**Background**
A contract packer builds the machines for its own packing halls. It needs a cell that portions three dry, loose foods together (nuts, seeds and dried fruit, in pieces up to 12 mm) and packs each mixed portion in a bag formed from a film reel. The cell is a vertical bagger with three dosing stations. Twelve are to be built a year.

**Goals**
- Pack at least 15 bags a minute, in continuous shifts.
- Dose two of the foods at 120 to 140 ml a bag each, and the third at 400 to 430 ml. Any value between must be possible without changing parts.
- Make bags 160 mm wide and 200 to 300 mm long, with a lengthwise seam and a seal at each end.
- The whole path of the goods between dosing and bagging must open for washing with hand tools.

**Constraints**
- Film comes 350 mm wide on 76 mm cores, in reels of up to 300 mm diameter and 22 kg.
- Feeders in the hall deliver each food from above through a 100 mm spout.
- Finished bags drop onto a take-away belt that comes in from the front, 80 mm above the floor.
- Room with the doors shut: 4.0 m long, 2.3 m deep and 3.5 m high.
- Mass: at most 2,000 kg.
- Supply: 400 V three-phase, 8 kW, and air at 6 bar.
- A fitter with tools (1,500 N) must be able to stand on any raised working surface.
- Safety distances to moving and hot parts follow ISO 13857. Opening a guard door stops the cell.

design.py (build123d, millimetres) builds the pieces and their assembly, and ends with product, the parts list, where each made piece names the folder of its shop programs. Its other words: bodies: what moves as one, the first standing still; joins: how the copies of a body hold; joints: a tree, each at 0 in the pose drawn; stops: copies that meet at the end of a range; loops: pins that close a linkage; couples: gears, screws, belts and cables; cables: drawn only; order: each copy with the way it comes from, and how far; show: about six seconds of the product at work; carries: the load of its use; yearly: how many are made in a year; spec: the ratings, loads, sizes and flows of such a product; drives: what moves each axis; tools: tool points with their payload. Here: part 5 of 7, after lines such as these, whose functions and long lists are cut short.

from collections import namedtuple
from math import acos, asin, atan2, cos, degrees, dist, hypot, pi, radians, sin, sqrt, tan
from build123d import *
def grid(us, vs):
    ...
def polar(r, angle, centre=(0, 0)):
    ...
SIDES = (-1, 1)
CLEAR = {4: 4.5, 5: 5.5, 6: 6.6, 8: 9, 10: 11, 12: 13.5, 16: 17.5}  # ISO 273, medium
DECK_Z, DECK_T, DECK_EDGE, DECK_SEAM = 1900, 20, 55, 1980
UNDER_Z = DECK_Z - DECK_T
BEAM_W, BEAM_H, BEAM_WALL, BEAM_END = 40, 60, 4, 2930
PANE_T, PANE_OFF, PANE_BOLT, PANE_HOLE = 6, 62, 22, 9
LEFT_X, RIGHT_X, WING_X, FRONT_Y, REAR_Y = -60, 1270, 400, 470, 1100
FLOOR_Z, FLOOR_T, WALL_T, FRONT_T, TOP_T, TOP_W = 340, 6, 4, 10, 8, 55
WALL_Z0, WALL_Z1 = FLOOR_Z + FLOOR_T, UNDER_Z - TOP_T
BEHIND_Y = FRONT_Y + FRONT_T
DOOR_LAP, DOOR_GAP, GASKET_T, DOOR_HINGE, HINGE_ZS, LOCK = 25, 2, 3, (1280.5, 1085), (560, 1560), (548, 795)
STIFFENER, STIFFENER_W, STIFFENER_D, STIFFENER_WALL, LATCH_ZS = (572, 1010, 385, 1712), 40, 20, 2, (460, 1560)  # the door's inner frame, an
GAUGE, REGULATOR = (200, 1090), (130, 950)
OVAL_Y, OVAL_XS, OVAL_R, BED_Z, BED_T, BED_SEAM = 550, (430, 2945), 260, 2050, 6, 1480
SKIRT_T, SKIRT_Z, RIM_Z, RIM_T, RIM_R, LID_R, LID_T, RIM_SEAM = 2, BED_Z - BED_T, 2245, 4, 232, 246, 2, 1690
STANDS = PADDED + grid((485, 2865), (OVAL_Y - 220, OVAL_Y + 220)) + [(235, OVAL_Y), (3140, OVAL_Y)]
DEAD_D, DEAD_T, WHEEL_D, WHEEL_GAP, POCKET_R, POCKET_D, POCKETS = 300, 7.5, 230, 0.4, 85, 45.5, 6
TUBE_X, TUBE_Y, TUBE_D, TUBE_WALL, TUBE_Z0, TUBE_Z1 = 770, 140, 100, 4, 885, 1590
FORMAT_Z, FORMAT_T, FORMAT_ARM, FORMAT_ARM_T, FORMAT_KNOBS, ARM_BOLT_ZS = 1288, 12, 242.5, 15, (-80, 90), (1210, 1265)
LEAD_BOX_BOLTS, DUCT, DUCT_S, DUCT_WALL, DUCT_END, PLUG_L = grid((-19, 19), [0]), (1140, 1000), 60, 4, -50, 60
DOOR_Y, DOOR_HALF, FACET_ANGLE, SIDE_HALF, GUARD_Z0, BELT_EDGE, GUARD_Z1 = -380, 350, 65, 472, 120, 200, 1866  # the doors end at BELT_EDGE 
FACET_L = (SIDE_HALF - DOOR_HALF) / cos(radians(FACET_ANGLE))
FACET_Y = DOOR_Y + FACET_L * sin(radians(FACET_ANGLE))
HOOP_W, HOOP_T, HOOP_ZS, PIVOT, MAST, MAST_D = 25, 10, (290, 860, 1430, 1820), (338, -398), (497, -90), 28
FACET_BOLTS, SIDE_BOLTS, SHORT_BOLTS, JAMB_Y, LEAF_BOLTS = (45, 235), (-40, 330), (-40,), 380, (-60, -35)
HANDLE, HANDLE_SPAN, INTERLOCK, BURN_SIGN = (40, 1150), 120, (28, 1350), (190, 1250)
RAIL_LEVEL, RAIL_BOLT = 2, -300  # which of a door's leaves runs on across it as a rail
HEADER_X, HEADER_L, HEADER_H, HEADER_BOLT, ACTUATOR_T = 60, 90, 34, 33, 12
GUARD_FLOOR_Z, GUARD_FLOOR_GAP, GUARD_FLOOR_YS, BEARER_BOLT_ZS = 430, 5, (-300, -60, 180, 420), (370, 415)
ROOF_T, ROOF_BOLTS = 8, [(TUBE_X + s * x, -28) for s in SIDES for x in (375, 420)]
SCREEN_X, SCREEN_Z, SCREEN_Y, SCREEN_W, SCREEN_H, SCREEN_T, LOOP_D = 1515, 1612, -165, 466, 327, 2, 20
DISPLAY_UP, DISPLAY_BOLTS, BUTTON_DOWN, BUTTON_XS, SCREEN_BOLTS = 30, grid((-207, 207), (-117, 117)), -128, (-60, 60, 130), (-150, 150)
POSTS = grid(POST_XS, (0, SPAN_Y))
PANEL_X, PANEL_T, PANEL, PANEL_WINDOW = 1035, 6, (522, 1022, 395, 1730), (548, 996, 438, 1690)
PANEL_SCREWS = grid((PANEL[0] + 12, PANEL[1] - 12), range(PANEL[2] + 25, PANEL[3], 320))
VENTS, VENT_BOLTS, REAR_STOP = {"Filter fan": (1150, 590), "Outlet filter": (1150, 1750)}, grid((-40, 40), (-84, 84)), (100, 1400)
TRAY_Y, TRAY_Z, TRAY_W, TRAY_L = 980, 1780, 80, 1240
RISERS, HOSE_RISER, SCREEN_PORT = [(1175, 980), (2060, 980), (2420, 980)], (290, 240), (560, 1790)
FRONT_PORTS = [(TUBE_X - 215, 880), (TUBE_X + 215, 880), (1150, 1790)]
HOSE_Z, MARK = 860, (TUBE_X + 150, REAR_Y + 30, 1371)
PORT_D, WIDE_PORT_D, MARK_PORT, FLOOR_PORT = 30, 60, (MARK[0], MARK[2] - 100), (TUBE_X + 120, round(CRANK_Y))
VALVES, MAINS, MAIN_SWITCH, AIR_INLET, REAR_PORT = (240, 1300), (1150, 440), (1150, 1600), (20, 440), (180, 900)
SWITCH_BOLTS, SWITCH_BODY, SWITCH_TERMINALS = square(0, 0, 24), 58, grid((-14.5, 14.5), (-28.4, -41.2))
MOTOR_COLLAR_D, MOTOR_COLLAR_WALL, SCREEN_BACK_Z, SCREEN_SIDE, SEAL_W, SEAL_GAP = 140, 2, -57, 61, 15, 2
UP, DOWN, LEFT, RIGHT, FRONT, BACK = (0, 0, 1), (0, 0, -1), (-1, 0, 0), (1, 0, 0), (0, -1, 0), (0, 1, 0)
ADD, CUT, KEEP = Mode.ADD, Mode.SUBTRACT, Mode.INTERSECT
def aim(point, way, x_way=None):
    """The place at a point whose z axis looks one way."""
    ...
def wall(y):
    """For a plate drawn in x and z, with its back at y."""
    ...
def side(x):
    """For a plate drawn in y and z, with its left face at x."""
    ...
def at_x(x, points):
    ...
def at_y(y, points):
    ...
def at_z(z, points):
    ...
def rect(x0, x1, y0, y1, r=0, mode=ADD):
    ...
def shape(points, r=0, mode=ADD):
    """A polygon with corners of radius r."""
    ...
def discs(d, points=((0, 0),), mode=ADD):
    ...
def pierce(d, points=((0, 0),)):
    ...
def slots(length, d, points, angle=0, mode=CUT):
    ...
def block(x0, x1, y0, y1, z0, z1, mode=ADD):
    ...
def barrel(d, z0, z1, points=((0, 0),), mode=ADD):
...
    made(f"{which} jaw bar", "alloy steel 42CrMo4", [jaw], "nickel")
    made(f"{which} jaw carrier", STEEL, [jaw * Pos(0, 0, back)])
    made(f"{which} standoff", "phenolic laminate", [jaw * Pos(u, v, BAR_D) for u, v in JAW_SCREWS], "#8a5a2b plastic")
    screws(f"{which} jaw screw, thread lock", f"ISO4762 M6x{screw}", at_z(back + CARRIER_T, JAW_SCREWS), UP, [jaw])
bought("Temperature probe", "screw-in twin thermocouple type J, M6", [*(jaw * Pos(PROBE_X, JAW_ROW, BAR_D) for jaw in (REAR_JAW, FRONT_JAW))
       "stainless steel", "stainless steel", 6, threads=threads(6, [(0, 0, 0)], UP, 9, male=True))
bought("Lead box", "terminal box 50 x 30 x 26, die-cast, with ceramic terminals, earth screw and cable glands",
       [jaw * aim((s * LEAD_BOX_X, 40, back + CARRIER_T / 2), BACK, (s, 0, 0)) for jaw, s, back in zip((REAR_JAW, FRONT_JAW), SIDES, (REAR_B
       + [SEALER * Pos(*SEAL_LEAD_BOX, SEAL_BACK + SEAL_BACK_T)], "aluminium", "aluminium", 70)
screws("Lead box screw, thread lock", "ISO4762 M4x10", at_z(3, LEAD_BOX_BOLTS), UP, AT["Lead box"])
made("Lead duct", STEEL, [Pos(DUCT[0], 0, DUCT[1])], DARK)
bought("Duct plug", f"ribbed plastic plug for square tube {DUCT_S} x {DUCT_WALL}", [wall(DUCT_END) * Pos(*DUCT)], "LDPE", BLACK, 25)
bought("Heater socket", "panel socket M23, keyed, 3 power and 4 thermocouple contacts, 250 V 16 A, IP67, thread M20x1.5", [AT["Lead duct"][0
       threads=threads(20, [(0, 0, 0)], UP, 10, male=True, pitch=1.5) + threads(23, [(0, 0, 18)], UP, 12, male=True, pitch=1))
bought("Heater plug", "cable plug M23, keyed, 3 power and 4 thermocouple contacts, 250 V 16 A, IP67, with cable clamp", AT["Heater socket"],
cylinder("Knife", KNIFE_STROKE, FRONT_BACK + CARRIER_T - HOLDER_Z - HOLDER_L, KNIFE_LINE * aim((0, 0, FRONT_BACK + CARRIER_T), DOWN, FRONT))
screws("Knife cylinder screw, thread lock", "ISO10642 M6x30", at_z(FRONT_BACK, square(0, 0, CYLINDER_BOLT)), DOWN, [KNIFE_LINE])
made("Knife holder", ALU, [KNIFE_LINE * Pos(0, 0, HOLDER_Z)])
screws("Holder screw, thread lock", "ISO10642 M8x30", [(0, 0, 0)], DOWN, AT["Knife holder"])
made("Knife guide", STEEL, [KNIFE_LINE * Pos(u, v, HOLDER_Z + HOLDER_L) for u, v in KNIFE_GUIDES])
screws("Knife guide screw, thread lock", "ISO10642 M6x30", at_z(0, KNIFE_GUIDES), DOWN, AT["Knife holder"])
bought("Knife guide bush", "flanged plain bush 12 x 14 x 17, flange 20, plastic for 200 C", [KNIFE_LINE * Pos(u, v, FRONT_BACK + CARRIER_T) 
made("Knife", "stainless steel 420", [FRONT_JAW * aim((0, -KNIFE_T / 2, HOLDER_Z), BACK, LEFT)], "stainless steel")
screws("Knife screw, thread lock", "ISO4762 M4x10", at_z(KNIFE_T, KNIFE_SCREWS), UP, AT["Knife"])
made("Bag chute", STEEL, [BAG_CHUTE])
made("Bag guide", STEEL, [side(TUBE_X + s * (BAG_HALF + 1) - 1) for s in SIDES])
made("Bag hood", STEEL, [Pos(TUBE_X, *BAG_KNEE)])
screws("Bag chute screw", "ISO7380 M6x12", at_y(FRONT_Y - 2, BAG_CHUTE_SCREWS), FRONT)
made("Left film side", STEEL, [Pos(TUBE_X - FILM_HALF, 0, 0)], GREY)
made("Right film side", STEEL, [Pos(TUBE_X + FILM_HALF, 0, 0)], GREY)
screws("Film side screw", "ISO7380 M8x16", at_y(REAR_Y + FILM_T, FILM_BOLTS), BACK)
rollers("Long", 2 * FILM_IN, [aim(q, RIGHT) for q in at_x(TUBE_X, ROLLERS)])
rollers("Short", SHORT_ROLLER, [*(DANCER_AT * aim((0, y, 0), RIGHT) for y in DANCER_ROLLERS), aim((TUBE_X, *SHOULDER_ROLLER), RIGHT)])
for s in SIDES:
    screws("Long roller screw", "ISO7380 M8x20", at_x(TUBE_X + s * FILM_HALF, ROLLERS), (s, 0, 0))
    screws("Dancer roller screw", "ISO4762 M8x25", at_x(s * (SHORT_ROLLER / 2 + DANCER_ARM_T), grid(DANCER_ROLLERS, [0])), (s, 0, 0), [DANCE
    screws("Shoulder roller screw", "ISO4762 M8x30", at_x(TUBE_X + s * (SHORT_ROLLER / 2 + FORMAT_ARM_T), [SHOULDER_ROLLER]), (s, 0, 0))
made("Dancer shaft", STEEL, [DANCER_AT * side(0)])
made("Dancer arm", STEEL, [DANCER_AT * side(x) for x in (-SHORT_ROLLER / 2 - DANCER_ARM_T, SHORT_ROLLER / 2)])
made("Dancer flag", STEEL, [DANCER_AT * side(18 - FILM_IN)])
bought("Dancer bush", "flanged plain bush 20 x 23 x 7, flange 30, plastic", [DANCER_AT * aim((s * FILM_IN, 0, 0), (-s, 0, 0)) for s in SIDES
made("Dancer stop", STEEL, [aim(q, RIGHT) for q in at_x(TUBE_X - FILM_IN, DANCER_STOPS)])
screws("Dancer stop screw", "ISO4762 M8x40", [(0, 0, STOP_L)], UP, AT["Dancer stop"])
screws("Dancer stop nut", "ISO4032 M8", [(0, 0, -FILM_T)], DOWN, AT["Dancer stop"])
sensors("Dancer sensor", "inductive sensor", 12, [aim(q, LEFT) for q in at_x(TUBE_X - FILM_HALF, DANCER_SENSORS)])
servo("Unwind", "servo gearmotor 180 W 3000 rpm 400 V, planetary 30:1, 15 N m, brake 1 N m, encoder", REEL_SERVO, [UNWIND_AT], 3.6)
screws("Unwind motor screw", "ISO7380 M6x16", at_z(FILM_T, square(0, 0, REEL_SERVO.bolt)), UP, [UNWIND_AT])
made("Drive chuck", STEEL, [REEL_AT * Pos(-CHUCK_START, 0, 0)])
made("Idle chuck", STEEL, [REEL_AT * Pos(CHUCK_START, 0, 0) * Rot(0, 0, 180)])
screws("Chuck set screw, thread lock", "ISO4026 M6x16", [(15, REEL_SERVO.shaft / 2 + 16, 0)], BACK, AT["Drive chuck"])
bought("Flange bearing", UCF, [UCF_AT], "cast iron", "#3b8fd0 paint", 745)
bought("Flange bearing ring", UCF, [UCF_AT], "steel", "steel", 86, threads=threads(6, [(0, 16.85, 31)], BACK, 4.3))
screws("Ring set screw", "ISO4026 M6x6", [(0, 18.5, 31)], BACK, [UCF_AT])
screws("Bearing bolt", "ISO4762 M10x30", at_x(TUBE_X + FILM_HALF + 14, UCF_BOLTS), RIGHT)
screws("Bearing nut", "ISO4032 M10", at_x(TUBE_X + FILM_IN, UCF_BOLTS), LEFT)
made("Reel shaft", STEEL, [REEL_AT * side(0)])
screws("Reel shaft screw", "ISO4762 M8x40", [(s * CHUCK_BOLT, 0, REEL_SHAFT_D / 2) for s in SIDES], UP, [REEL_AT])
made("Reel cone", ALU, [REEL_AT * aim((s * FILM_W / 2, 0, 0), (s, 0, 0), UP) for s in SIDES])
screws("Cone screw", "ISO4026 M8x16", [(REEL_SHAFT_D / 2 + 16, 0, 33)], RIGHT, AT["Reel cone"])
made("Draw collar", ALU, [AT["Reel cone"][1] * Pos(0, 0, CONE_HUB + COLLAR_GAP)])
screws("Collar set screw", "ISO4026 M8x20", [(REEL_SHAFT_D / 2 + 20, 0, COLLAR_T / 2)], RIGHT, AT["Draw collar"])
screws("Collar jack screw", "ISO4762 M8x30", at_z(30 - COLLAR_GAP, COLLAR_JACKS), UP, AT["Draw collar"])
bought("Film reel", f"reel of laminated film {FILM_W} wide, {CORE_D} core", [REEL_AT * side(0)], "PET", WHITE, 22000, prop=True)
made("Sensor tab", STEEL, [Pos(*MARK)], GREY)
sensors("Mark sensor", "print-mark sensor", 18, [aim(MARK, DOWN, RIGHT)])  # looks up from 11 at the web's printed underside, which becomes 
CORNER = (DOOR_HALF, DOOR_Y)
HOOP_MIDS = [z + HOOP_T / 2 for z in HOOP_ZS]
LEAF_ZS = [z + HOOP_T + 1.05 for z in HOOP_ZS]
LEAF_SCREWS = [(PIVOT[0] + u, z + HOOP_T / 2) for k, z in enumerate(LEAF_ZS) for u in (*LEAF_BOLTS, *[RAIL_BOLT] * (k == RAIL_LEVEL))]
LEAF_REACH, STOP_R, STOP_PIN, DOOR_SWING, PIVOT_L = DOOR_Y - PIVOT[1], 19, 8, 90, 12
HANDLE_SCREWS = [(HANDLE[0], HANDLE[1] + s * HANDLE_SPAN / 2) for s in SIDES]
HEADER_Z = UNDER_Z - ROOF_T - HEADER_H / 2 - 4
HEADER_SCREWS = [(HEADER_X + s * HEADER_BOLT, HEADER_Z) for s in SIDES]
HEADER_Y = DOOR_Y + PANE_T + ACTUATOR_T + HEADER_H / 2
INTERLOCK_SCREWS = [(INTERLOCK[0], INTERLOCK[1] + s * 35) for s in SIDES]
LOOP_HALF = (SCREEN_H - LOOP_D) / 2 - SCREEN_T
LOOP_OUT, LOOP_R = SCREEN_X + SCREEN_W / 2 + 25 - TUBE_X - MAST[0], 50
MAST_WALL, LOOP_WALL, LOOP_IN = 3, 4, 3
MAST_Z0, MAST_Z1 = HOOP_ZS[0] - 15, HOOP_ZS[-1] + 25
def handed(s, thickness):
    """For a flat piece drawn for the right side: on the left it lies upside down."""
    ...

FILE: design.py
def make_mast(right):
    with BuildPart() as p:
        barrel(MAST_D, 0, MAST_Z1 - MAST_Z0)
        barrel(MAST_D - 2 * MAST_WALL, 0, MAST_Z1, mode=CUT)
        if right:
            holes(LOOP_D + 0.25, [(MAST_D / 2, 0, SCREEN_Z - MAST_Z0 + s * LOOP_HALF) for s in SIDES], RIGHT, MAST_D / 2 - LOOP_IN)
    return p.part


def make_mast_plug():
    with BuildPart() as p:
        barrel(MAST_D, 0, 4)
        barrel(MAST_D - 2 * MAST_WALL + 0.1, -12, 0)  # over its ribs
    return p.part


def make_screen_loop():
    """A U of tube from the mast's axis, about the screen's middle height."""
    with BuildPart() as p:
        with BuildLine(Plane.XZ) as path:
            FilletPolyline((LOOP_IN, LOOP_HALF), (LOOP_OUT, LOOP_HALF), (LOOP_OUT, -LOOP_HALF), (LOOP_IN, -LOOP_HALF), radius=LOOP_R)
        with BuildSketch(Plane.YZ.offset(LOOP_IN)):
            discs(LOOP_D, [(0, LOOP_HALF)])
            pierce(LOOP_D - 2 * LOOP_WALL, [(0, LOOP_HALF)])
        sweep(path=path.line)
        for s in SIDES:
            holes(4, [(SCREEN_X + u - TUBE_X - MAST[0], 0, s * (LOOP_HALF + LOOP_D / 2)) for u in SCREEN_BOLTS], (0, 0, s), LOOP_D / 2)
    return p.part


def make_guard_pane(start, end, bolts, ports=(), over_belt=False):
    with BuildPart() as p:
        with BuildSketch():
            rect(start, end, GUARD_Z0, GUARD_Z1, 4)
            if over_belt:  # room for the bags, as wide as their chute
                rect(-BAG_CHUTE_HALF, BAG_CHUTE_HALF, 0, BELT_EDGE, 8, CUT)
            pierce(7.5, bolts)
            pierce(12, ports)
        extrude(amount=PANE_T)
    return p.part


def make_door_pane():
    return make_guard_pane(2, PIVOT[0] + 5, LEAF_SCREWS + HANDLE_SCREWS + INTERLOCK_SCREWS + HEADER_SCREWS, [INTERLOCK], over_belt=True)


def make_facet_pane():
    return make_guard_pane(4, FACET_L - 2, grid(FACET_BOLTS, HOOP_MIDS))


def make_side_pane(end, bolts):
    return make_guard_pane(FACET_Y + 2, end, grid(bolts, HOOP_MIDS))


def make_jamb():
    return make_guard_pane(JAMB_Y + 1, FRONT_Y - 1, grid([JAMB_BOLT], HOOP_MIDS))


def make_guard_floor():
    """Fills the guard from pane to pane, round the housing's wing and the bag tunnel."""
    gap, tunnel = GUARD_FLOOR_GAP, BAG_CHUTE_HALF + 2
    half, front, wing = SIDE_HALF - PANE_T - gap, DOOR_Y + PANE_T + gap, WING_X - TUBE_X + gap
    facet = [(DOOR_HALF - PANE_T - 1, front), (half, front + (half - DOOR_HALF + PANE_T + 1) * tan(radians(FACET_ANGLE)))]
    with BuildPart() as p:
        with BuildSketch():
            shape([*facet, (half, FRONT_Y - gap), (tunnel, FRONT_Y - gap), (tunnel, BAG_KNEE[0] - 8), (-tunnel, BAG_KNEE[0] - 8), (-tunnel, FRONT_Y - gap),
                   (wing, FRONT_Y - gap), (wing, -gap), (-half, -gap), *((-x, y) for x, y in facet[::-1])], 4)
            pierce(7.5, grid((-FORMAT_ARM, FORMAT_ARM), GUARD_FLOOR_YS))
        extrude(amount=PANE_T)
    return p.part


def make_floor_bearer():
    """Drawn in y and z from the front plate and the guard floor's underside."""
    front, deep = GUARD_FLOOR_YS[0] - 50 - FRONT_Y, BEARER_BOLT_ZS[0] - 15 - GUARD_FLOOR_Z
    with BuildPart() as p:
        with BuildSketch():
            shape([(0, 0), (front, 0), (front, -25), (-60, deep), (0, deep)], 3)
        extrude(amount=FORMAT_ARM_T)
        tapped(8, [(0, z - GUARD_FLOOR_Z, FORMAT_ARM_T / 2) for z in BEARER_BOLT_ZS], RIGHT, 20)
        tapped(5, [(y - FRONT_Y, 0, FORMAT_ARM_T / 2) for y in GUARD_FLOOR_YS], BACK, 13)
    return p.part


def make_hinge_leaf(rail):
    """About the pivot; the two faces of its notch meet the stop pin."""
    with BuildSketch() as notch:
        rect(-STOP_PIN / 2, 30, -30, STOP_PIN / 2)
        pierce(2 * STOP_R - STOP_PIN - 2)
    with BuildPart() as p:
        with BuildSketch():
            discs(46)
            rect(8 - PIVOT[0] if rail else LEAF_BOLTS[0] - 12, 0, -6, LEAF_REACH, 3)
            rect(-100, 100, LEAF_REACH, 100, mode=CUT)
            add(notch.sketch, mode=CUT)
            pierce(10)
        extrude(amount=HOOP_T)
        tapped(5, at_y(LEAF_REACH, grid([*LEAF_BOLTS, *[RAIL_BOLT] * rail], [HOOP_T / 2])), BACK, 15)
    return p.part


def make_shoulder_screw(m, d, length):
    """ISO 7379."""
    thread, head, high, key = {6: (9.5, 13, 5.5, 4), 12: (18, 24, 11, 8)}[m]
    with BuildPart() as p:
        barrel(m, -thread, 0)
        barrel(d - 0.04, 0, length)
        barrel(head, length, length + high)
        with BuildSketch(Plane.XY.offset(length + high)):
            RegularPolygon(key / 2, 6, major_radius=False)
        extrude(amount=-0.75 * key, mode=CUT)
    return p.part


def make_handle():
    half = HANDLE_SPAN / 2
    with BuildPart() as p:
        extrude(Plane.YZ * bent([(-half, 0), (-half, 42), (half, 42), (half, 0)], 16, 8), 10, both=True)
        holes(6, [(0, s * half, 0) for s in SIDES], DOWN, 12)
    return p.part


def make_burn_sign():
    """A triangle with sides of 100."""
    with BuildPart() as p:
        with BuildSketch():
            shape([polar(58, a) for a in (90, 210, 330)], 5)
        extrude(amount=0.2)
    return p.part


def make_interlock():
    with BuildPart() as p:
        with BuildSketch():
            RectangleRounded(54, 100, 14)
        extrude(amount=35)
        chamfer(p.faces().sort_by(Axis.Z)[-1].edges(), 4)
        holes(5, [(0, z - INTERLOCK[1], 0) for _, z in INTERLOCK_SCREWS], DOWN, 12)
    return p.part


def make_header_switch():
    """Hangs under the roof, which lies on z = 0; its face is the door's stop."""
    with BuildPart() as p:
        with BuildSketch():
            RectangleRounded(HEADER_L, HEADER_H, 4)
        extrude(amount=-HEADER_H - 4)
        holes(CLEAR[5], at_z(0, grid((-HEADER_BOLT, HEADER_BOLT), [0])), UP, HEADER_H + 4)
    return p.part


def make_header_actuator():
    with BuildPart() as p:
        with BuildSketch():
            RectangleRounded(HEADER_L, HEADER_H - 6, 4)
        extrude(amount=ACTUATOR_T)
        holes(5, at_z(0, grid((-HEADER_BOLT, HEADER_BOLT), [0])), DOWN, 10)
    return p.part


def make_roof():
    half = [(DOOR_HALF + 12, DOOR_Y - 12), (SIDE_HALF + 4, FACET_Y - 10), (SIDE_HALF - 30, -8), (DOOR_HALF, -8), (DOOR_HALF, -105)]
    with BuildPart() as p:
        with BuildSketch():
            shape(half + [(-x, y) for x, y in half[::-1]], 8)
            pierce(CLEAR[8], [(x - TUBE_X, y) for x, y in ROOF_BOLTS])
            pierce(5, [(s * x, HEADER_Y) for s in SIDES for x, _ in HEADER_SCREWS])
        extrude(amount=ROOF_T)
    return p.part


STANDOFFS, STANDOFF_L = [(u, v + DISPLAY_UP) for u, v in DISPLAY_BOLTS], -SCREEN_BACK_Z - SCREEN_T
BACK_PORTS = [(-150, DISPLAY_UP), *grid(BUTTON_XS, [BUTTON_DOWN])]


def make_screen_housing():
    """A tray whose face lies on z = 0; its corners are welded shut, and its top and bottom reach back over the loop."""
    w, h, mid, deep = SCREEN_W / 2, SCREEN_H / 2, SCREEN_T / 2, MAST[1] - SCREEN_Y
    relief, seam = 5, SCREEN_T + 0.2
    with BuildPart() as p:
        extrude(Plane.YZ * bent([(mid - h, -deep - 14), (mid - h, -mid), (h - mid, -mid), (h - mid, -deep - 14)], SCREEN_T, 2), w - relief, both=True)
        extrude(Plane.XZ * bent([(mid - w, -SCREEN_SIDE), (mid - w, -mid), (w - mid, -mid), (w - mid, -SCREEN_SIDE)], SCREEN_T, 2), h - relief, both=True)
        for s in SIDES:
            block(seam - w, w - seam, s * h, s * (h - SCREEN_T), -deep - 14, -relief - 1)
            block(s * w, s * (w - SCREEN_T), seam - h, h - seam, -SCREEN_SIDE, -relief - 1)
            holes(5, [(u, s * h, -deep) for u in SCREEN_BOLTS], (0, s, 0), SCREEN_T)
        block(-196, 196, DISPLAY_UP - 106, DISPLAY_UP + 106, -SCREEN_T, 0, CUT)
        holes(CLEAR[4], at_z(0, STANDOFFS), UP, SCREEN_T)
        holes(22.3, [(u, BUTTON_DOWN, 0) for u in BUTTON_XS], UP, SCREEN_T)
    return p.part


def make_screen_back():
    """Shuts the housing; a grommet lies behind the panel's plugs and behind each button."""
    with BuildPart() as p:
        with BuildSketch():
            RectangleRounded(SCREEN_W - 2 * (SCREEN_T + SEAL_GAP), SCREEN_H - 2 * (SCREEN_T + SEAL_GAP), 1)
            pierce(5, STANDOFFS)
            pierce(PORT_D, BACK_PORTS)
        extrude(amount=SCREEN_T)
    return p.part


def make_screen_seal():
    """As it comes; the back's edge squeezes it by a third."""
    w, h = SCREEN_W - 2 * SCREEN_T, SCREEN_H - 2 * SCREEN_T
    with BuildPart() as p:
        with BuildSketch():
            Rectangle(w, h)
            Rectangle(w - 2 * GASKET_T, h - 2 * GASKET_T, mode=CUT)
        extrude(amount=SEAL_W)
    return p.part


def make_screen_standoff():
    """Holds the touch panel by its stud, and carries the back."""
    with BuildPart() as p:
        with BuildSketch():
            RegularPolygon(3.5, 6, major_radius=False)
        extrude(amount=STANDOFF_L)
        barrel(4, -8, 0)
        holes(4, [(0, 0, STANDOFF_L)], UP, 10)
    return p.part


def make_touch_panel():
    with BuildPart() as p:
        with BuildSketch():
            RectangleRounded(430, 250, 6)
        extrude(amount=9)
        block(-195, 195, -105, 105, -42, 0)
        block(-195, 195, -105, 105, 8.5, 9, CUT)
        holes(4, at_z(0, DISPLAY_BOLTS), DOWN, 7)
    return p.part


def make_mushroom():
    with BuildPart() as p:
        revolve(turned([(0, 11), (10, 11), (10, 20), (20, 22), (20, 32), (14, 39), (0, 39)]), Axis.Z)
    return p.part


JAMB_BOLT = (JAMB_Y + FRONT_Y) / 2
FACET_IN = polar(1, FACET_ANGLE + 90)
made("Long hoop", STEEL, [Pos(0, 0, z) * handed(1, HOOP_T) for z in HOOP_ZS])
made("Short hoop", STEEL, [Pos(0, 0, z) * handed(-1, HOOP_T) for z in HOOP_ZS])
made("Right mast", STEEL, [Pos(TUBE_X + MAST[0], MAST[1], MAST_Z0)], DARK)
made("Left mast", STEEL, [Pos(TUBE_X - MAST[0], MAST[1], MAST_Z0)], DARK)
bought("Mast plug", "ribbed plastic plug for tube 28 x 3", [aim((TUBE_X + s * MAST[0], MAST[1], z), way) for s in SIDES for z, way in ((MAST_Z0, DOWN), (MAST_Z1, UP))], "LDPE", BLACK, 6)
made("Screen loop", STEEL, [Pos(TUBE_X + MAST[0], MAST[1], SCREEN_Z)])
screws("Hoop screw", "ISO4762 M6x20", at_y(BEHIND_Y, HOOP_SCREWS[1]), BACK)
screws("Wing hoop screw", "ISO4762 M6x16", at_y(WALL_T, HOOP_SCREWS[-1]), BACK)
made("Facet pane", "PET", [Pos(TUBE_X + DOOR_HALF, DOOR_Y) * Rot(0, 0, FACET_ANGLE) * wall(PANE_T), Pos(TUBE_X - DOOR_HALF, DOOR_Y) * Rot(0, 0, 180 - FACET_ANGLE) * wall(0)], GREEN_CLEAR)
made("Long side pane", "PET", [side(TUBE_X + SIDE_HALF - PANE_T)], GREEN_CLEAR)
made("Short side pane", "PET", [side(TUBE_X - SIDE_HALF)], GREEN_CLEAR)
made("Jamb", SHEET_ALU, [side(TUBE_X + SIDE_HALF - PANE_T)], GREY)
made("Floor bearer", ALU, [side(TUBE_X + s * FORMAT_ARM - FORMAT_ARM_T / 2) * Pos(FRONT_Y, GUARD_FLOOR_Z) for s in SIDES])
screws("Floor bearer screw", "ISO4762 M8x25", at_y(BEHIND_Y, BEARER_SCREWS), BACK)
made("Guard floor", "PET", [Pos(TUBE_X, 0, GUARD_FLOOR_Z)], "clear")
washered("Guard floor screw", "Guard floor washer", "ISO7380 M5x20", at_z(PANE_T, grid((-FORMAT_ARM, FORMAT_ARM), GUARD_FLOOR_YS)), UP, AT["Guard floor"], wide=True)
for s, bolts in ((-1, SHORT_BOLTS), (1, (*SIDE_BOLTS, JAMB_BOLT))):
    washered("Guard screw", "Guard washer", "ISO7380 M5x16", at_x(TUBE_X + s * (SIDE_HALF - PANE_T), grid(bolts, HOOP_MIDS)), (-s, 0, 0), wide=True)
    inner = [polar(PANE_T, FACET_ANGLE + 90, polar(u, FACET_ANGLE, CORNER)) for u in FACET_BOLTS]
    washered("Guard screw", "Guard washer", "ISO7380 M5x16", [(TUBE_X + s * x, y, z) for x, y in inner for z in HOOP_MIDS], (s * FACET_IN[0], FACET_IN[1], 0), wide=True)
DOORS = [Pos(TUBE_X, DOOR_Y) * Rot(0, 0, 180) * wall(0), Pos(TUBE_X, DOOR_Y) * wall(PANE_T)]
PIVOTS = [(TUBE_X + s * PIVOT[0], PIVOT[1]) for s in SIDES]
made("Door pane", "PET", DOORS, GREEN_CLEAR)
bought("Burn sign", "hot surface warning sign ISO 7010 W017, side 100, self-adhesive", [wall(DOOR_Y) * Pos(TUBE_X + s * BURN_SIGN[0], BURN_SIGN[1]) for s in SIDES], "pvc", "yellow plastic", 1)
for name, levels in (("Hinge leaf", [z for k, z in enumerate(LEAF_ZS) if k != RAIL_LEVEL]), ("Door rail", [LEAF_ZS[RAIL_LEVEL]])):
    made(name, STEEL, [Pos(0, 0, z) * handed(s, HOOP_T) * Pos(*PIVOT) for s in SIDES for z in levels])
bought("Leaf bush", "flanged plain bush 8 x 10 x 10, flange 15, plastic", [aim((x, y, z), DOWN) for x, y in PIVOTS for z in LEAF_ZS], "acetal", BLACK, 0.6)
washered("Leaf screw", "Leaf washer", "ISO7380 M5x20", [(TUBE_X + s * x, DOOR_Y + PANE_T, z) for s in SIDES for x, z in LEAF_SCREWS], BACK, wide=True)
bought("Pivot screw, thread lock", "shoulder screw M6, shoulder 8 across and 12 long", [Pos(x, y, z + HOOP_T) for x, y in PIVOTS for z in HOOP_ZS], "stainless steel", "stainless steel", 11, threads=threads(6, [(0, 0, 0)], UP, 9.5, male=True))
bought("Door stop pin", f"ISO2338 {STOP_PIN}x20", [Pos(TUBE_X + s * (PIVOT[0] + STOP_R), PIVOT[1], z) for s in SIDES for z in HOOP_ZS], finish="stainless steel")
bought("Door handle", f"bow handle {HANDLE_SPAN}, tapped M6", [wall(DOOR_Y) * Pos(TUBE_X + s * HANDLE[0], HANDLE[1]) for s in SIDES], "pa6", BLACK, 70, threads=threads(6, [(0, s * HANDLE_SPAN / 2, 0) for s in SIDES], DOWN, 12))
washered("Handle screw", "Handle washer", "ISO7380 M6x16", [(TUBE_X + s * x, DOOR_Y + PANE_T, z) for s in SIDES for x, z in HANDLE_SCREWS], BACK, wide=True)
for name, what, s in (("Door actuator", "coded actuator with latching magnet for a door switch", -1), ("Door switch", "coded safety door switch, two channels, 24 V", 1)):
    bought(name, what, [wall(DOOR_Y) * Pos(TUBE_X + s * INTERLOCK[0], INTERLOCK[1])], "pa6", "#2f8fc8 plastic", 180, threads=threads(5, [(0, z - INTERLOCK[1], 0) for _, z in INTERLOCK_SCREWS], DOWN, 12))
washered("Interlock screw", "Interlock washer", "ISO7380 M5x16", [(TUBE_X + s * x, DOOR_Y + PANE_T, z) for s in SIDES for x, z in INTERLOCK_SCREWS], BACK, wide=True)
bought("Header switch", "coded safety door switch with holding magnet 50 N, two channels, 24 V", [Pos(TUBE_X + s * HEADER_X, HEADER_Y, UNDER_Z - ROOF_T) for s in SIDES], "pa6", BLACK, 220)
screws("Header switch screw", "ISO4762 M5x45", at_z(-HEADER_H - 4, grid((-HEADER_BOLT, HEADER_BOLT), [0])), DOWN, AT["Header switch"])
bought("Header actuator", "coded actuator with keeper plate for a door switch", [aim((TUBE_X + s * HEADER_X, DOOR_Y + PANE_T, HEADER_Z), BACK, RIGHT) for s in SIDES], "pa6", BLACK, 90,
       threads=threads(5, at_z(0, grid((-HEADER_BOLT, HEADER_BOLT), [0])), DOWN, 10))
washered("Header screw", "Header washer", "ISO7380 M5x16", [(TUBE_X + s * x, DOOR_Y, z) for s in SIDES for x, z in HEADER_SCREWS], FRONT, wide=True)
made("Roof", SHEET_ALU, [Pos(TUBE_X, 0, UNDER_Z - ROOF_T)], "white paint")
screws("Roof screw", "ISO4762 M8x25", at_z(UNDER_Z - ROOF_T, ROOF_BOLTS), DOWN)
SCREEN = wall(SCREEN_Y) * Pos(SCREEN_X, SCREEN_Z)
made("Screen housing", STEEL, [SCREEN], DARK)
for s in SIDES:
    screws("Screen screw", "ISO7380 M4x8", [(u, s * SCREEN_H / 2, SCREEN_Y - MAST[1]) for u in SCREEN_BOLTS], (0, s, 0), [SCREEN])
bought("Touch panel", "touch panel 17 inch, 24 V 30 W", [SCREEN * Pos(0, DISPLAY_UP)], "aluminium", "#34508f plastic", 3800, threads=threads(4, at_z(0, DISPLAY_BOLTS), DOWN, 7))
bought("Screen standoff", f"hexagon standoff M4, {STANDOFF_L} long, stud 8 and inside thread, stainless", [SCREEN * aim((u, v, -SCREEN_T), DOWN) for u, v in STANDOFFS], "stainless steel", "stainless steel", 18,
       threads=threads(4, [(0, 0, 0)], UP, 8, male=True) + threads(4, [(0, 0, STANDOFF_L)], UP, 10))
bought("Screen seal", PIECES["Door gasket"]["bought"], [SCREEN * Pos(0, 0, -SCREEN_SIDE)], "foam", "black rubber", 12)
made("Screen back", STEEL, [SCREEN * Pos(0, 0, SCREEN_BACK_Z - SCREEN_T)], DARK)
screws("Screen back screw", "ISO7380 M4x8", at_z(0, STANDOFFS), DOWN, AT["Screen back"])
fitting("Emergency stop", "emergency stop button 22 mm, 40 mm head, twist release, 2 NC", 22, [SCREEN * Pos(BUTTON_XS[0], BUTTON_DOWN)], SCREEN_T, BLACK, 14, "2 NC, 24 V")
AT["Emergency stop"].append(aim((REAR_STOP[0], REAR_Y, REAR_STOP[1]), BACK, RIGHT))  # a second one beside the film carriage
AT["Emergency stop nut"].append(AT["Emergency stop"][1] * aim((0, 0, -WALL_T), DOWN))
bought("Stop mushroom", PIECES["Emergency stop"]["bought"], AT["Emergency stop"], "pa6", "red plastic", 14)
fitting("Push button", "push button 22 mm, 1 NO, for start and reset", 22, [SCREEN * Pos(u, BUTTON_DOWN) for u in BUTTON_XS[1:]], SCREEN_T, BLACK, 15, "1 NO, 24 V")


# ---------------------------------------------------------------- Cabinet and air supply

PANEL_FACE = PANEL_X + PANEL_T
Module = namedtuple("Module", "what wide high deep grams finish places")
MODULES = {
    "Servo drive": Module("servo drive 400 V 3.5 A, 10 A peak, with safe torque off", 55, 170, 170, 1400, "dark grey plastic", grid((580, 660, 740, 820), [1540]) + grid((580, 660, 740), [1240])),
    "Jaw drive": Module("servo drive 400 V 8 A, 24 A peak, with safe torque off and brake output", 85, 170, 190, 2600, "dark grey plastic", [(840, 1240)]),
    "Controller": Module("motion controller with digital, analogue and thermocouple inputs, 24 V", 200, 100, 90, 900, "light grey plastic", [(660, 980)]),
    "Safety relay": Module("safety relay, two channels, monitored manual reset, 24 V", 45, 100, 115, 300, "yellow plastic", [(810, 980)]),
    "Power supply": Module("power supply 400 V to 24 V 10 A", 65, 125, 125, 900, "aluminium", [(900, 980)]),
    "Heater relay": Module("solid state relay 25 A with heat sink", 45, 90, 100, 350, BLACK, grid((570, 630, 690), [760])),
    "Contactor": Module("safety contactor 400 V 25 A, coil 24 V", 55, 90, 100, 550, "light grey plastic", grid((780, 845), [760])),
    "Circuit breaker": Module("circuit breaker with residual-current trip, type B 300 mA, three poles and neutral, 400 V 16 A", 72, 85, 70, 450, "white plastic", [(935, 760)]),
    "Terminal strip": Module("terminal strip 4 mm2 with earth bar", 200, 50, 45, 500, "light grey plastic", [(890, 560)]),
    "Fuse block": Module("fuse holders, six poles 400 V: 6 A for each heater circuit, 2 A for the power supply", 54, 90, 70, 300, "white plastic", [(740, 560)]),
    "Heat cut-out": Module("over-temperature cut-out, three thermocouple inputs, trips at 200 C, reset by hand, 24 V", 45, 90, 100, 250, "yellow plastic", [(555, 560)]),
}
BOARD_AT, BOARD_W, BOARD_H, BOARD_T, BOARD_BOLTS, BOARD_UP = (645, 530), 116, 70, 1.6, grid((-53, 53), (-30, 30)), 10
BOARD_HOLE, BOARD_PLUGS = 4.3, {"supply": (36, 27), "inputs": (-25, 27), "valves": (-25, -27)}
PANEL_PORTS = {  # cable entries, under the modules that they serve
    "drives": [(y, z - 150) for y, z in MODULES["Servo drive"].places[3:] + MODULES["Jaw drive"].places],
    "signals": grid((700, 660, 810), [875]), "valves": [(BOARD_AT[0], 460)]}
PANEL_ENTRIES = [q for ports in PANEL_PORTS.values() for q in ports]


def module_tabs(high):
    return grid([0], (-high / 2 - 8, high / 2 + 8))


def make_module(wide, high, deep):
    """A case with two tabs, plugs at its lower front and vents above."""
    with BuildPart() as p:
        block(-wide / 2, wide / 2, -high / 2, high / 2, 0, deep - 10)
        block(4 - wide / 2, wide / 2 - 4, 4 - high / 2, -high / 6, deep - 10, deep)
        block(-12, 12, -high / 2 - 16, high / 2 + 16, 0, 3)
        for k in range(3):
            block(6 - wide / 2, wide / 2 - 6, high / 2 - 8 - 6 * k, high / 2 - 5 - 6 * k, deep - 12, deep, CUT)
        holes(CLEAR[5], at_z(3, module_tabs(high)), UP, 3)
    return p.part


def make_mounting_panel():
    with BuildPart() as p:
        with BuildSketch():
            rect(*PANEL, 8)
            pierce(7, PANEL_SCREWS)
            pierce(5, [(y + u, z + v) for m in MODULES.values() for y, z in m.places for u, v in module_tabs(m.high)])
            pierce(4, [(BOARD_AT[0] + u, BOARD_AT[1] + v) for u, v in BOARD_BOLTS])
            pierce(PORT_D, PANEL_ENTRIES)
        extrude(amount=PANEL_T)
    return p.part


def make_valve_board():
    """Fuse, transistors, lamps and suppressor diodes for the five valves."""
    with BuildPart() as p:
        with BuildSketch():
            Rectangle(BOARD_W, BOARD_H)
            pierce(BOARD_HOLE, BOARD_BOLTS)
        extrude(amount=BOARD_T)
    return p.part


def make_board_spacer():
    return washer(8, BOARD_HOLE, BOARD_UP)


def make_grommet(d, length):
    """Drawn without the lip that catches behind the wall and the membrane that seals round the cables"""
    return make_plain_bush(d - 2, d, d + 6, length)


def make_tray_bush():
    with BuildPart() as p:
        for d, z0, z1, mode in ((PORT_D + 6, 0, 1, ADD), (PORT_D, -WALL_T, 0, ADD), (PORT_D - 2, -WALL_T, 1, CUT)):
            with BuildSketch(Plane.XY.offset(z0)):
                SlotCenterToCenter(PORT_D, d)
            extrude(amount=z1 - z0, mode=mode)
    return p.part


def make_padlock_handle():
    with BuildPart() as p:
        block(-32, 32, -32, 32, 0, 6)
        barrel(38, 6, 18)
        block(-6, 6, -22, 22, 18, 32)
        holes(CLEAR[4], at_z(6, SWITCH_BOLTS), UP, 6)
    return p.part


def make_main_switch():
    half = SWITCH_BODY / 2
    with BuildPart() as p:
        block(-half, half, -half, half, -50, 0)
        barrel(6, 0, WALL_T)
        holes(4, at_z(0, SWITCH_BOLTS), UP, 12)
        for s in SIDES:
            holes(10, at_x(s * half, SWITCH_TERMINALS), (s, 0, 0), 3)
    return p.part


def make_switch_terminals():
    with BuildPart() as p:
        for s in SIDES:
            studs(9, at_x(s * (SWITCH_BODY / 2 - 3), SWITCH_TERMINALS), (s, 0, 0), 3)
    return p.part


def make_switch_shroud():
    """Covers the terminals, which on the supply's side stay live."""
    half = SWITCH_BODY / 2
    with BuildPart() as p:
        block(-half - 16, half + 16, -half - 2, half + 2, -52, -18)
        block(-half - 14, half + 14, -half, half, -50, -20, CUT)
        block(-half, half, -half, half, -50, 0, CUT)
        holes(15, [(half + 16, *SWITCH_TERMINALS[1])], RIGHT, SWITCH_BODY + 32)
    return p.part


def make_filter(deep):
    """A frame with a filter mat behind the wall's slots, and a finger guard at its back."""
    with BuildPart() as p:
        block(-62, 62, -92, 92, 0, deep)
        block(-56, 56, -76, 76, 0, 4, CUT)
        with BuildSketch(Plane.XY.offset(deep)):
            slots(96, 6, grid([0], range(-50, 51, 10)), mode=ADD)
        extrude(amount=-deep, mode=CUT)
        holes(4, at_z(0, VENT_BOLTS), DOWN, 10)
    return p.part


def make_earth_stud():
    """ISO 13918."""
    with BuildPart() as p:
        barrel(7.5, 0, 1)
        barrel(6, 1, 12)
    return p.part


RING_TERMINAL_HOLE = 6.4  # hole in the ring
RING_TERMINAL_B = 12  # ring's outer diameter
RING_TERMINAL_T = 1  # ring thickness
RING_TERMINAL_F = 13  # from the stud's axis to the sleeve
RING_TERMINAL_H = 13.5  # sleeve length
RING_TERMINAL_BARREL = 5.6  # barrel's outer diameter; its bore is BARREL - 2 T
RING_TERMINAL_BARRELL = 6.2  # barrel length
RING_TERMINAL_SLEEVE = 6.7  # sleeve diameter before crimping


def make_ring_terminal_terminal():
    with BuildPart() as terminal:
        with BuildSketch():
            Circle(RING_TERMINAL_B / 2)
            with Locations((RING_TERMINAL_F / 2 - 0.1, 0)):
                Rectangle(RING_TERMINAL_F - 0.2, 0.85 * RING_TERMINAL_BARREL)  # the neck, which runs into the barrel
            Circle(RING_TERMINAL_HOLE / 2, mode=Mode.SUBTRACT)
        extrude(amount=RING_TERMINAL_T)
        with BuildSketch(Plane.YZ.offset(RING_TERMINAL_F - 0.8)):
            with Locations((0, RING_TERMINAL_BARREL / 2)):
                Circle(RING_TERMINAL_BARREL / 2)
                Circle(RING_TERMINAL_BARREL / 2 - RING_TERMINAL_T, mode=Mode.SUBTRACT)
        extrude(amount=RING_TERMINAL_BARRELL)
    return terminal.part


def make_ring_terminal_sleeve():
    with BuildPart() as sleeve:
        with BuildSketch(Plane.YZ.offset(RING_TERMINAL_F)):
            with Locations((0, RING_TERMINAL_BARREL / 2)):
                Circle(RING_TERMINAL_SLEEVE / 2)
                Circle(RING_TERMINAL_BARREL / 2 + 0.03, mode=Mode.SUBTRACT)
        extrude(amount=RING_TERMINAL_H)
        fillet(sleeve.edges().filter_by(GeomType.CIRCLE).group_by(Axis.X)[-1].sort_by(SortBy.RADIUS)[-1], 0.2)
    return sleeve.part


def make_gauge():
    with BuildPart() as p:
        revolve(turned([(0, -12), (7, -12), (7, 0), (50, 0), (50, 30), (44, 30), (44, 26), (0, 26)]), Axis.Z)
        holes(5, [(x - GAUGE[0], 0, 0) for x, _ in GAUGE_SCREWS], DOWN, 10)
    return p.part


def make_air_unit():
    """Filter, dump valve and regulator, whose knob comes through the wall at z = 0."""
    with BuildPart() as p:
        block(-60, 60, -50, 50, -65, 0)
        barrel(40, 0, 45)
        studs(45, [(-30, -50, -35)], FRONT, 90)
        holes(5, [(0, z - REGULATOR[1], 0) for _, z in REGULATOR_SCREWS], UP, 10)
    return p.part


made("Mounting panel", SHEET_ALU, [side(PANEL_X)])
screws("Panel screw", "ISO4762 M6x12", at_x(PANEL_FACE, PANEL_SCREWS), RIGHT)
for name, m in MODULES.items():
    bought(name, m.what, [side(PANEL_FACE) * Pos(*q) for q in m.places], "PC-ABS V0", m.finish, m.grams)
    screws("Module screw", "ISO4762 M5x10", at_z(3, module_tabs(m.high)), UP, AT[name])
BOARD = side(PANEL_FACE + BOARD_UP) * Pos(*BOARD_AT)
made("Valve board", "FR4", [BOARD], "green plastic")
bought("Board spacer", "nylon spacer, 8 across, 10 long, for M4", [BOARD * Pos(u, v, -BOARD_UP) for u, v in BOARD_BOLTS], "pa6", WHITE, 0.4)
screws("Board screw", "ISO4762 M4x18", at_z(BOARD_T, BOARD_BOLTS), UP, [BOARD])
bought("Valve terminal", "valve terminal, five 5/2 solenoid valves G1/8, twelve sensor inputs, 24 V DC", [aim((WING_X - WALL_T, *VALVES), LEFT, FRONT)], "aluminium", "light grey plastic", 900)
screws("Valve screw", "ISO7380 M4x8", at_z(3, module_tabs(120)), UP, AT["Valve terminal"])
PORTS = {  # cable bushes: the hole, the bush's length, and where each sits
    "Panel bush": (PORT_D, 7, [("Mounting panel", aim(q, RIGHT)) for q in at_x(PANEL_FACE, PANEL_ENTRIES)]),
    "Wall bush": (PORT_D, 7, [("Floor plate", aim((*FLOOR_PORT, WALL_Z0), UP)), ("Rear wall", wall(REAR_Y - WALL_T) * Pos(*MARK_PORT)), ("Right wall", side(RIGHT_X) * Pos(*SCREEN_PORT)),
                              ("Front plate", aim((DUCT[0], BEHIND_Y, DUCT[1]), BACK)), *(("Screen back", AT["Screen back"][0] * aim(q, DOWN)) for q in at_z(0, BACK_PORTS))]),
    "Wide wall bush": (WIDE_PORT_D, 11, [*(("Front plate", wall(FRONT_Y) * Pos(*q)) for q in FRONT_PORTS), ("Rear wall", aim((REAR_PORT[0], REAR_Y, REAR_PORT[1]), BACK)),
                                         ("Wing side", side(WING_X) * Pos(VALVES[0], HOSE_Z))]),
    "Deck bush": (WIDE_PORT_D, 21, [(("Left deck plate", "Right deck plate")[x > DECK_SEAM], Pos(x, y, DECK_Z)) for x, y in (*RISERS[1:], HOSE_RISER)]),
    "Riser bush": (WIDE_PORT_D, DECK_T + TOP_T + 1, [("Left deck plate", Pos(*RISERS[0], DECK_Z))]),  # through the deck and the cabinet's lid
}
for name, (d, length, seats) in PORTS.items():
    bought(name, f"push-in membrane cable grommet, IP54, for a hole of {d}, {length} long", [place for _, place in seats], "rubber EPDM", "black rubber", round(0.004 * d * (length + 2), 1))
bought("Tray bush", "push-in membrane cable grommet, IP54, for an oval hole of 30 by 60", [aim((RIGHT_X - WALL_T, TRAY_Y, TRAY_Z + 20), LEFT, BACK)], "rubber EPDM", "black rubber", 1.5)

EARTHS = {"Cabinet wall": aim((PANEL_X, 1060, 420), RIGHT, UP), ("Door upright", 2): aim((DOOR_X - STIFFENER_D, STIFFENER_MID[1], 480), LEFT, UP), "Tie beam": aim((RIGHT_X + BEAM_W, 900, BEAM_MID), RIGHT, BACK)}
bought("Earth stud", "weld stud M6 x 12, ISO 13918 PT, stainless", list(EARTHS.values()), STEEL, "stainless steel", 2.5, threads=threads(6, [(0, 0, 12)], UP, 10, male=True))
RING = "crimp ring terminal M6, yellow, 4-6 mm2"

bought("Earth terminal", RING, [stud * Pos(0, 0, 1) for stud in AT["Earth stud"]], "copper, tinned", "tin", 1.87)
bought("Earth terminal sleeve", RING, AT["Earth terminal"], "pvc", "yellow plastic", 0.19)
screws("Earth nut", "ISO4032 M6", [(0, 0, 1)], UP, AT["Earth terminal"])
bought("Pressure gauge", "pressure gauge 100, 10 bar, back entry", [wall(0) * Pos(*GAUGE)], "stainless steel", "#6b4a32 paint", 400, threads=threads(5, [(x - GAUGE[0], 0, 0) for x, _ in GAUGE_SCREWS], DOWN, 10))
screws("Gauge screw", "ISO4762 M5x12", at_y(WALL_T, GAUGE_SCREWS), BACK)
bought("Air unit", "filter regulator G1/2 with dump valve and pressure switch, 24 V", [wall(WALL_T) * Pos(*REGULATOR)], "aluminium", "#1f3550 plastic", 1100, threads=threads(5, [(0, z - REGULATOR[1], 0) for _, z in REGULATOR_SCREWS], UP, 10))
screws("Air unit screw", "ISO4762 M5x12", at_y(0, REGULATOR_SCREWS), FRONT)
fitting("Air inlet", "bulkhead coupling G1/2", 21, [aim((AIR_INLET[0], REAR_Y, AIR_INLET[1]), BACK, RIGHT)], WALL_T, "brass", 90, pitch=1.814)
fitting("Mains inlet", "mains inlet socket M25, five poles, 400 V and 230 V, 16 A", 25, [aim((MAINS[0], REAR_Y, MAINS[1]), BACK, RIGHT)], WALL_T, "light grey plastic", 45)
SWITCH_AT = aim((MAIN_SWITCH[0], REAR_Y, MAIN_SWITCH[1]), BACK, RIGHT)
bought("Main switch", "rotary cam switch 400 V 32 A, 2 positions 0-1, 3-pole, with terminal shroud", [SWITCH_AT * Pos(0, 0, -WALL_T)], "pa6", BLACK, 144, threads=threads(4, at_z(0, SWITCH_BOLTS), UP, 12))
bought("Main switch terminals", PIECES["Main switch"]["bought"], AT["Main switch"], "zinc steel", "zinc steel", 12)
bought("Main switch shroud", PIECES["Main switch"]["bought"], AT["Main switch"], "PC", "clear", 25)
for name, what, grams in (("Filter fan", "filter fan 24 V 5 W, 100 m3/h, IP54", 450), ("Outlet filter", "outlet filter for a filter fan, IP54", 150)):
    bought(name, what, [wall(REAR_Y - WALL_T) * Pos(*VENTS[name])], "PC-ABS V0", "light grey plastic", grams, threads=threads(4, at_z(0, VENT_BOLTS), DOWN, 10))
    screws("Filter screw", "ISO7380 M4x12", at_z(-WALL_T, VENT_BOLTS), DOWN, AT[name])
bought("Padlock handle", "padlockable handle on a plate 64 x 64", [SWITCH_AT], "pa6", "red plastic", 36)
screws("Padlock handle screw", "ISO7380 M4x20", at_z(6, SWITCH_BOLTS), UP, [SWITCH_AT])


# ---------------------------------------------------------------- The cell: bodies, joins and axes


def singly(*names):
    """The copies of pieces, as name and number; a name may come with the numbers of the copies that are meant."""
    wanted = [(n, *range(1, len(AT[n]) + 1)) if isinstance(n, str) else n for n in names]
    return [(name, k) for name, *ks in wanted for k in ks]


def copy_name(use, k):
    """The k-th copy in one use, as the parts list counts it."""
    name = LISTED.get(use, use)
    uses = COMMON.get(name, [name])
    return f"{name}-{k + sum(len(AT[n]) for n in uses[:uses.index(use)])}"


def every(*names):
    return [copy_name(*copy) for copy in singly(*names)]


def each(kind, first, second):
    """Joins every copy of the first list to every copy of the second."""
    return [[a, b, kind] for a in every(*first) for b in every(*second)]


def paired(kind, first, second):
    """Joins the copies of the first list, in equal runs, to those of the second."""
    many, few = every(*first), every(*second)
    return [[a, few[k * len(few) // len(many)], kind] for k, a in enumerate(many)]


def run(name, k, count):
    """The k-th run of so many copies, from 0."""
    return name, *range(k * count + 1, (k + 1) * count + 1)


def point(place, *local):
    return [round(v, 3) for v in (place * Pos(*local) if local else place).position]


def way_of(place, local=UP):
    return [round(b - a, 5) for a, b in zip(place.position, (place * Pos(*local)).position)]


def joint(name, kind, on, place, axis, span=None, **more):
    return {"name": name, "type": kind, "on": on, "moves": name, "at": point(place), "axis": list(axis), **({"range": list(span)} if span else {}), **more}


def door_fixings(k, kind):
    return run(f"Leaf {kind}", k, len(LEAF_SCREWS)), *(run(f"{name} {kind}", k, 2) for name in ("Handle", "Interlock", "Header"))


HANDS, LATCH_NAMES = ("left", "right"), ("lower latch", "upper latch")
LINK_NAMES = ("lower push link", "upper push link", "lower pull link", "upper pull link")
WHEELS = [(("Low dosing wheel", k + 1), ("Low wheel hub", k + 1), ("Low wheel rod, thread lock", k + 1), run("Short cup sleeve", k, POCKETS)) for k in (0, 1)]
WHEELS += [("High dosing wheel", "High wheel hub", "High wheel rod, thread lock", "Long cup sleeve")]
BODIES = {
    "frame": [],
    "conveyor": every("Conveyor output", "Drive pulley", ("Conveyor end washer", 1), ("Conveyor end screw, thread lock", 1)),
    "conveyor idler": every("Idler pulley", "Conveyor bearing outer ring"),
    **{f"doser {k + 1}": every(*((n, k + 1) for n in ("Doser output", "Cup disc", "Trim screw", "Spreader cone", "Wheel washer", "Wheel nut")), *wheel) for k, wheel in enumerate(WHEELS)},
    "flap": every("Flap", "Flap shaft", "Flap cross screw, thread lock", "Flap washer", "Flap pin"),
    "tamper": every("Tamper piston rod", "Tamper stud, thread lock", "Tamper rod", "Tamper head", "Tamper washer", "Tamper head screw, thread lock"),
    **{f"{hand} belt slide": every(*((n, k + 1) for n in ("Slide table", "Belt carrier", "Pull gearmotor", "Pull belt", "Pull axle", "Pull axle washer", "Pull axle screw", "Pull spacer", "Belt shoe")),
                                   *(run(n, k, 4) for n in ("Carrier screw", "Pull motor screw")), *(run(n, k, 2) for n in ("Pull bearing inner ring", "Shoe washer", "Shoe screw")),
                                   ("Pull end washer", k + 3), ("Pull end screw, thread lock", k + 3)) for k, hand in enumerate(HANDS)},
    **{f"{hand} pull": every(*((n, k + 1) for n in ("Pull output", "Pull pulley", "Pull end washer", "Pull end screw, thread lock"))) for k, hand in enumerate(HANDS)},
    **{f"{hand} pull idler": every(("Pull idler", k + 1), run("Pull bearing outer ring", k, 2)) for k, hand in enumerate(HANDS)},
    "sealer": every("Sealing bar", "Bar insulator", "Bar carrier", "Sealing bar screw, thread lock", "Seal guide", "Seal guide screw, thread lock", "Sealer piston rod", "Sealer rod screw, thread lock", "Bar heater", ("Heater set screw", 5, 6), ("Temperature probe", 3),
                    ("Lead box", 3), ("Lead box screw, thread lock", 5, 6)),
    "jaw crank": every("Jaw output", "Crank lever", "Crank washer", "Crank screw, thread lock", ("Link pin", 1, 2), ("Pin clip", 1, 2)),
    **{name: every(("Link", k + 1), run("Link bush", k, 2)) for k, name in enumerate(LINK_NAMES)},
    "rear jaw": every("Rear jaw carrier", "Rear standoff", "Rear jaw screw, thread lock", "Rear jaw bar", ("Lead box", 1), ("Lead box screw, thread lock", 1, 2), ("Jaw heater", 1, 2), ("Heater set screw", 1, 2), ("Temperature probe", 1), "Carrier bush", "Carrier bush screw, thread lock",
                      "Clevis block", "Clevis screw, thread lock", ("Link pin", 3), ("Pin clip", 3)),
    "front jaw": every("Front jaw carrier", "Front standoff", "Front jaw screw, thread lock", "Front jaw bar", ("Lead box", 2), ("Lead box screw, thread lock", 3, 4), ("Jaw heater", 3, 4), ("Heater set screw", 3, 4), ("Temperature probe", 2), "Jaw rod", "Front carrier screw, thread lock",
                       "Return bar", "Return bar screw, thread lock", ("Link pin", 4), ("Pin clip", 4), "Knife cylinder", "Knife cylinder screw, thread lock", "Knife guide bush", "Disc spring stack"),
    "knife": every("Knife piston rod", "Knife holder", "Holder screw, thread lock", "Knife", "Knife screw, thread lock", "Knife guide", "Knife guide screw, thread lock"),
    "unwind": every("Unwind output", "Drive chuck", "Idle chuck", "Chuck set screw, thread lock", "Flange bearing ring", "Ring set screw", "Reel shaft", "Reel shaft screw", "Reel cone", "Cone screw", "Film reel",
                    "Draw collar", "Collar set screw", "Collar jack screw"),
    "dancer": every("Dancer shaft", "Dancer arm", "Dancer flag", ("Short roller axle", 1, 2), "Dancer roller screw"),
    **{copy.lower(): [copy] for copy in every("Long roller", "Short roller")},
    **{f"{hand} door": every(*((n, k + 1) for n in ("Door pane", "Door rail", "Door handle", "Burn sign", "Header actuator")), run("Hinge leaf", k, 3), run("Leaf bush", k, 4), ("Door actuator", "Door switch")[k],
                             *door_fixings(k, "washer"), *door_fixings(k, "screw"))
       for k, hand in enumerate(HANDS)},
    "cabinet door": every("Cabinet door", "Door upright", "Door cross bar", "Door gasket", "Door window", "Blue plate", "Window washer", "Window screw", "Blue plate screw", "Hinge socket half",
                          "Lock housing", "Lock housing nut", "Latch housing", "Latch housing nut", *((f"Earth {n}", 2) for n in ("stud", "terminal", "terminal sleeve", "nut"))),
    "cabinet lock": every("Lock wing", ("Lock tongue", 1), ("Tongue screw", 1)),
    **{name: every(("Latch insert", k), ("Lock tongue", k + 1), ("Tongue screw", k + 1)) for k, name in enumerate(LATCH_NAMES, 1)},
}

BASE_RAILS, PLINTHS = ("Left base rail", "Right base rail"), ("Left plinth plate", "Right plinth plate")
WALLS = ("Front plate", "Right wall", "Rear wall", "Left wall", "Wing front", "Wing side")
RIMS, BEDS = ("Left hood rim", "Right hood rim"), ("Left bed", "Right bed")
CHEEKS = ("Left tamper cheek", "Right tamper cheek")
JOINS = [
    *each("weld", ["Cross rail"], BASE_RAILS), *paired("weld", ["Rail cap"], BASE_RAILS), *paired("weld", PLINTHS, BASE_RAILS), *each("weld", ["Front plate"], ["Right base rail", ("Cross rail", 1)]),
    *each("weld", ["Floor plate"], [*PLINTHS, *WALLS, "Bearer plate"]), *each("weld", ["Top frame"], WALLS), *paired("weld", WALLS, [*WALLS[1:], WALLS[0]]),
    *each("weld", ["Crank shelf"], ["Front plate", "Bearer plate"]), *each("weld", ["Lead duct"], ["Front plate"]), *each("weld", ["Front plate", "Rear wall"], ["Cabinet wall", "Film tunnel", "Tunnel roof"]),
    *each("weld", ["Cabinet wall"], ["Floor plate", "Top frame"]), *each("weld", ["Tunnel roof"], ["Film tunnel"]), *each("glue", ["Door gasket"], ["Cabinet door"]),
    *paired("weld", ["Rail sleeve"], BASE_RAILS), *each("weld", ["Tie sleeve"], ["Tie beam"]), *each("weld", ["Service panel nut"], ["Left wall"]), *paired("weld", ["Earth stud"], EARTHS),
    *each("weld", ["Rear wall"], ["Sensor tab", "Film side nut"]), *each("weld", ["Hinge pin half"], ["Right wall"]), *each("weld", ["Hinge socket half"], ["Cabinet door"]),
    *each("weld", ["Door upright", "Door cross bar"], ["Cabinet door"]), *each("weld", ["Door cross bar"], ["Door upright"]), *each("glue", ["Motor collar"], ["Left deck plate"]), *each("glue", ["Screen seal"], ["Screen housing"]),
    *(j for n in ("Leg plug", "Leg head", "Side brace") for j in paired("weld", [n], ["Leg"])), *each("weld", ["End truss"], ["Leg"]), *paired("weld", [("Foot top nut", 5, 6)], ["Leg plug"]),
    *paired("weld", ["Long beam"], ["Side brace"]), *each("weld", ["Tie beam", "Cross beam"], ["Long beam"]),
    *paired("weld", ["Post flange"], ["Post"]), *paired("weld", ["Post cap"], ["Post"]), *paired("weld", ["Post"], ["Cross tube"]),
    *paired("weld", ["Pane bracket"], [("Post", *(POSTS.index(q[:2]) + 1 for q in BRACKETS))]), *paired("weld", ["Pane nut"], ["Pane bracket"]),
    *each("weld", ["Left bed"], ["Right bed"]), *each("weld", ["Bed rib"], BEDS), *each("weld", ["Kerb"], BEDS), *each("weld", [("Kerb", 1)], [("Kerb", 2)]),
    *each("press", [("Track dowel", *(k for k, (x, _) in enumerate(TRACK_PINS, 1) if x < BED_SEAM))], BEDS[:1]), *each("press", [("Track dowel", *(k for k, (x, _) in enumerate(TRACK_PINS, 1) if x > BED_SEAM))], BEDS[1:]),
    *paired("weld", ["Stand"], [BEDS[x > BED_SEAM] for x, _ in STANDS]), *paired("weld", ["Stand"], ["Stand pad", "Stand foot"]),
    *each("weld", ["Drive lug", "Pivot lug"], ["Left bed"]), *each("weld", ["Jack block"], ["Right bed"]), *paired("weld", ["Cup collar"], ["Cup"]), *paired("rests", ["Cup collar"], ["Cup arm"]),
    *paired("rests", ["Cup shoe"], [BEDS[shoe.position.X > BED_SEAM] for shoe in AT["Cup shoe"]]),
    *paired("weld", ["Skirt end"], RIMS), *each("weld", RIMS[:1], RIMS[1:]), *paired("weld", ["Hood post"], [RIMS[x > RIM_SEAM] for x in HOOD_POST_XS]),
    *each("weld", ["Sensor tower"], ["Tower lid", "Tower cap"]), *paired("weld", ["Spout"], ["Dead plate"]), *each("weld", ["Chute ear"], ["Chute"]), *each("weld", ["Bag guide"], ["Bag chute", "Bag hood"]), *each("weld", CHEEKS, ["Tamper top"]),
    *paired("weld", ["Short cup sleeve", "Long cup sleeve"], ["Cup disc"]), *each("weld", ["Funnel", "Tube plate"], ["Filling tube"]), *each("weld", ["Dancer arm", "Dancer flag"], ["Dancer shaft"]),
    *each("weld", ["Long hoop", "Screen loop"], ["Right mast"]), *each("weld", ["Short hoop"], ["Left mast"]),
    *each("press", ["Conveyor bearing outer ring"], ["Idler pulley"]), *paired("press", ["Pull bearing outer ring"], ["Pull idler"]),
    *paired("crimp", [run("Rivet nut", 0, 8)], ["Long beam"]), *paired("crimp", [run("Rivet nut", 1, 8)], ["Tie beam", "Cross beam"]), *each("glue", ["Backing tape"], ["Filling tube"]), *paired("glue", ["Burn sign"], ["Door pane"]),
    *each("press", ["Tray bush"], ["Right wall"]),
    *each("press", ["Flap pin"], ["Flap"]), *each("press", ["Flap bush"], ["Pivot lug"]), *each("press", ["Seal guide bush"], ["Seal bridge"]), *each("press", ["Knife guide bush"], ["Front jaw carrier"]),
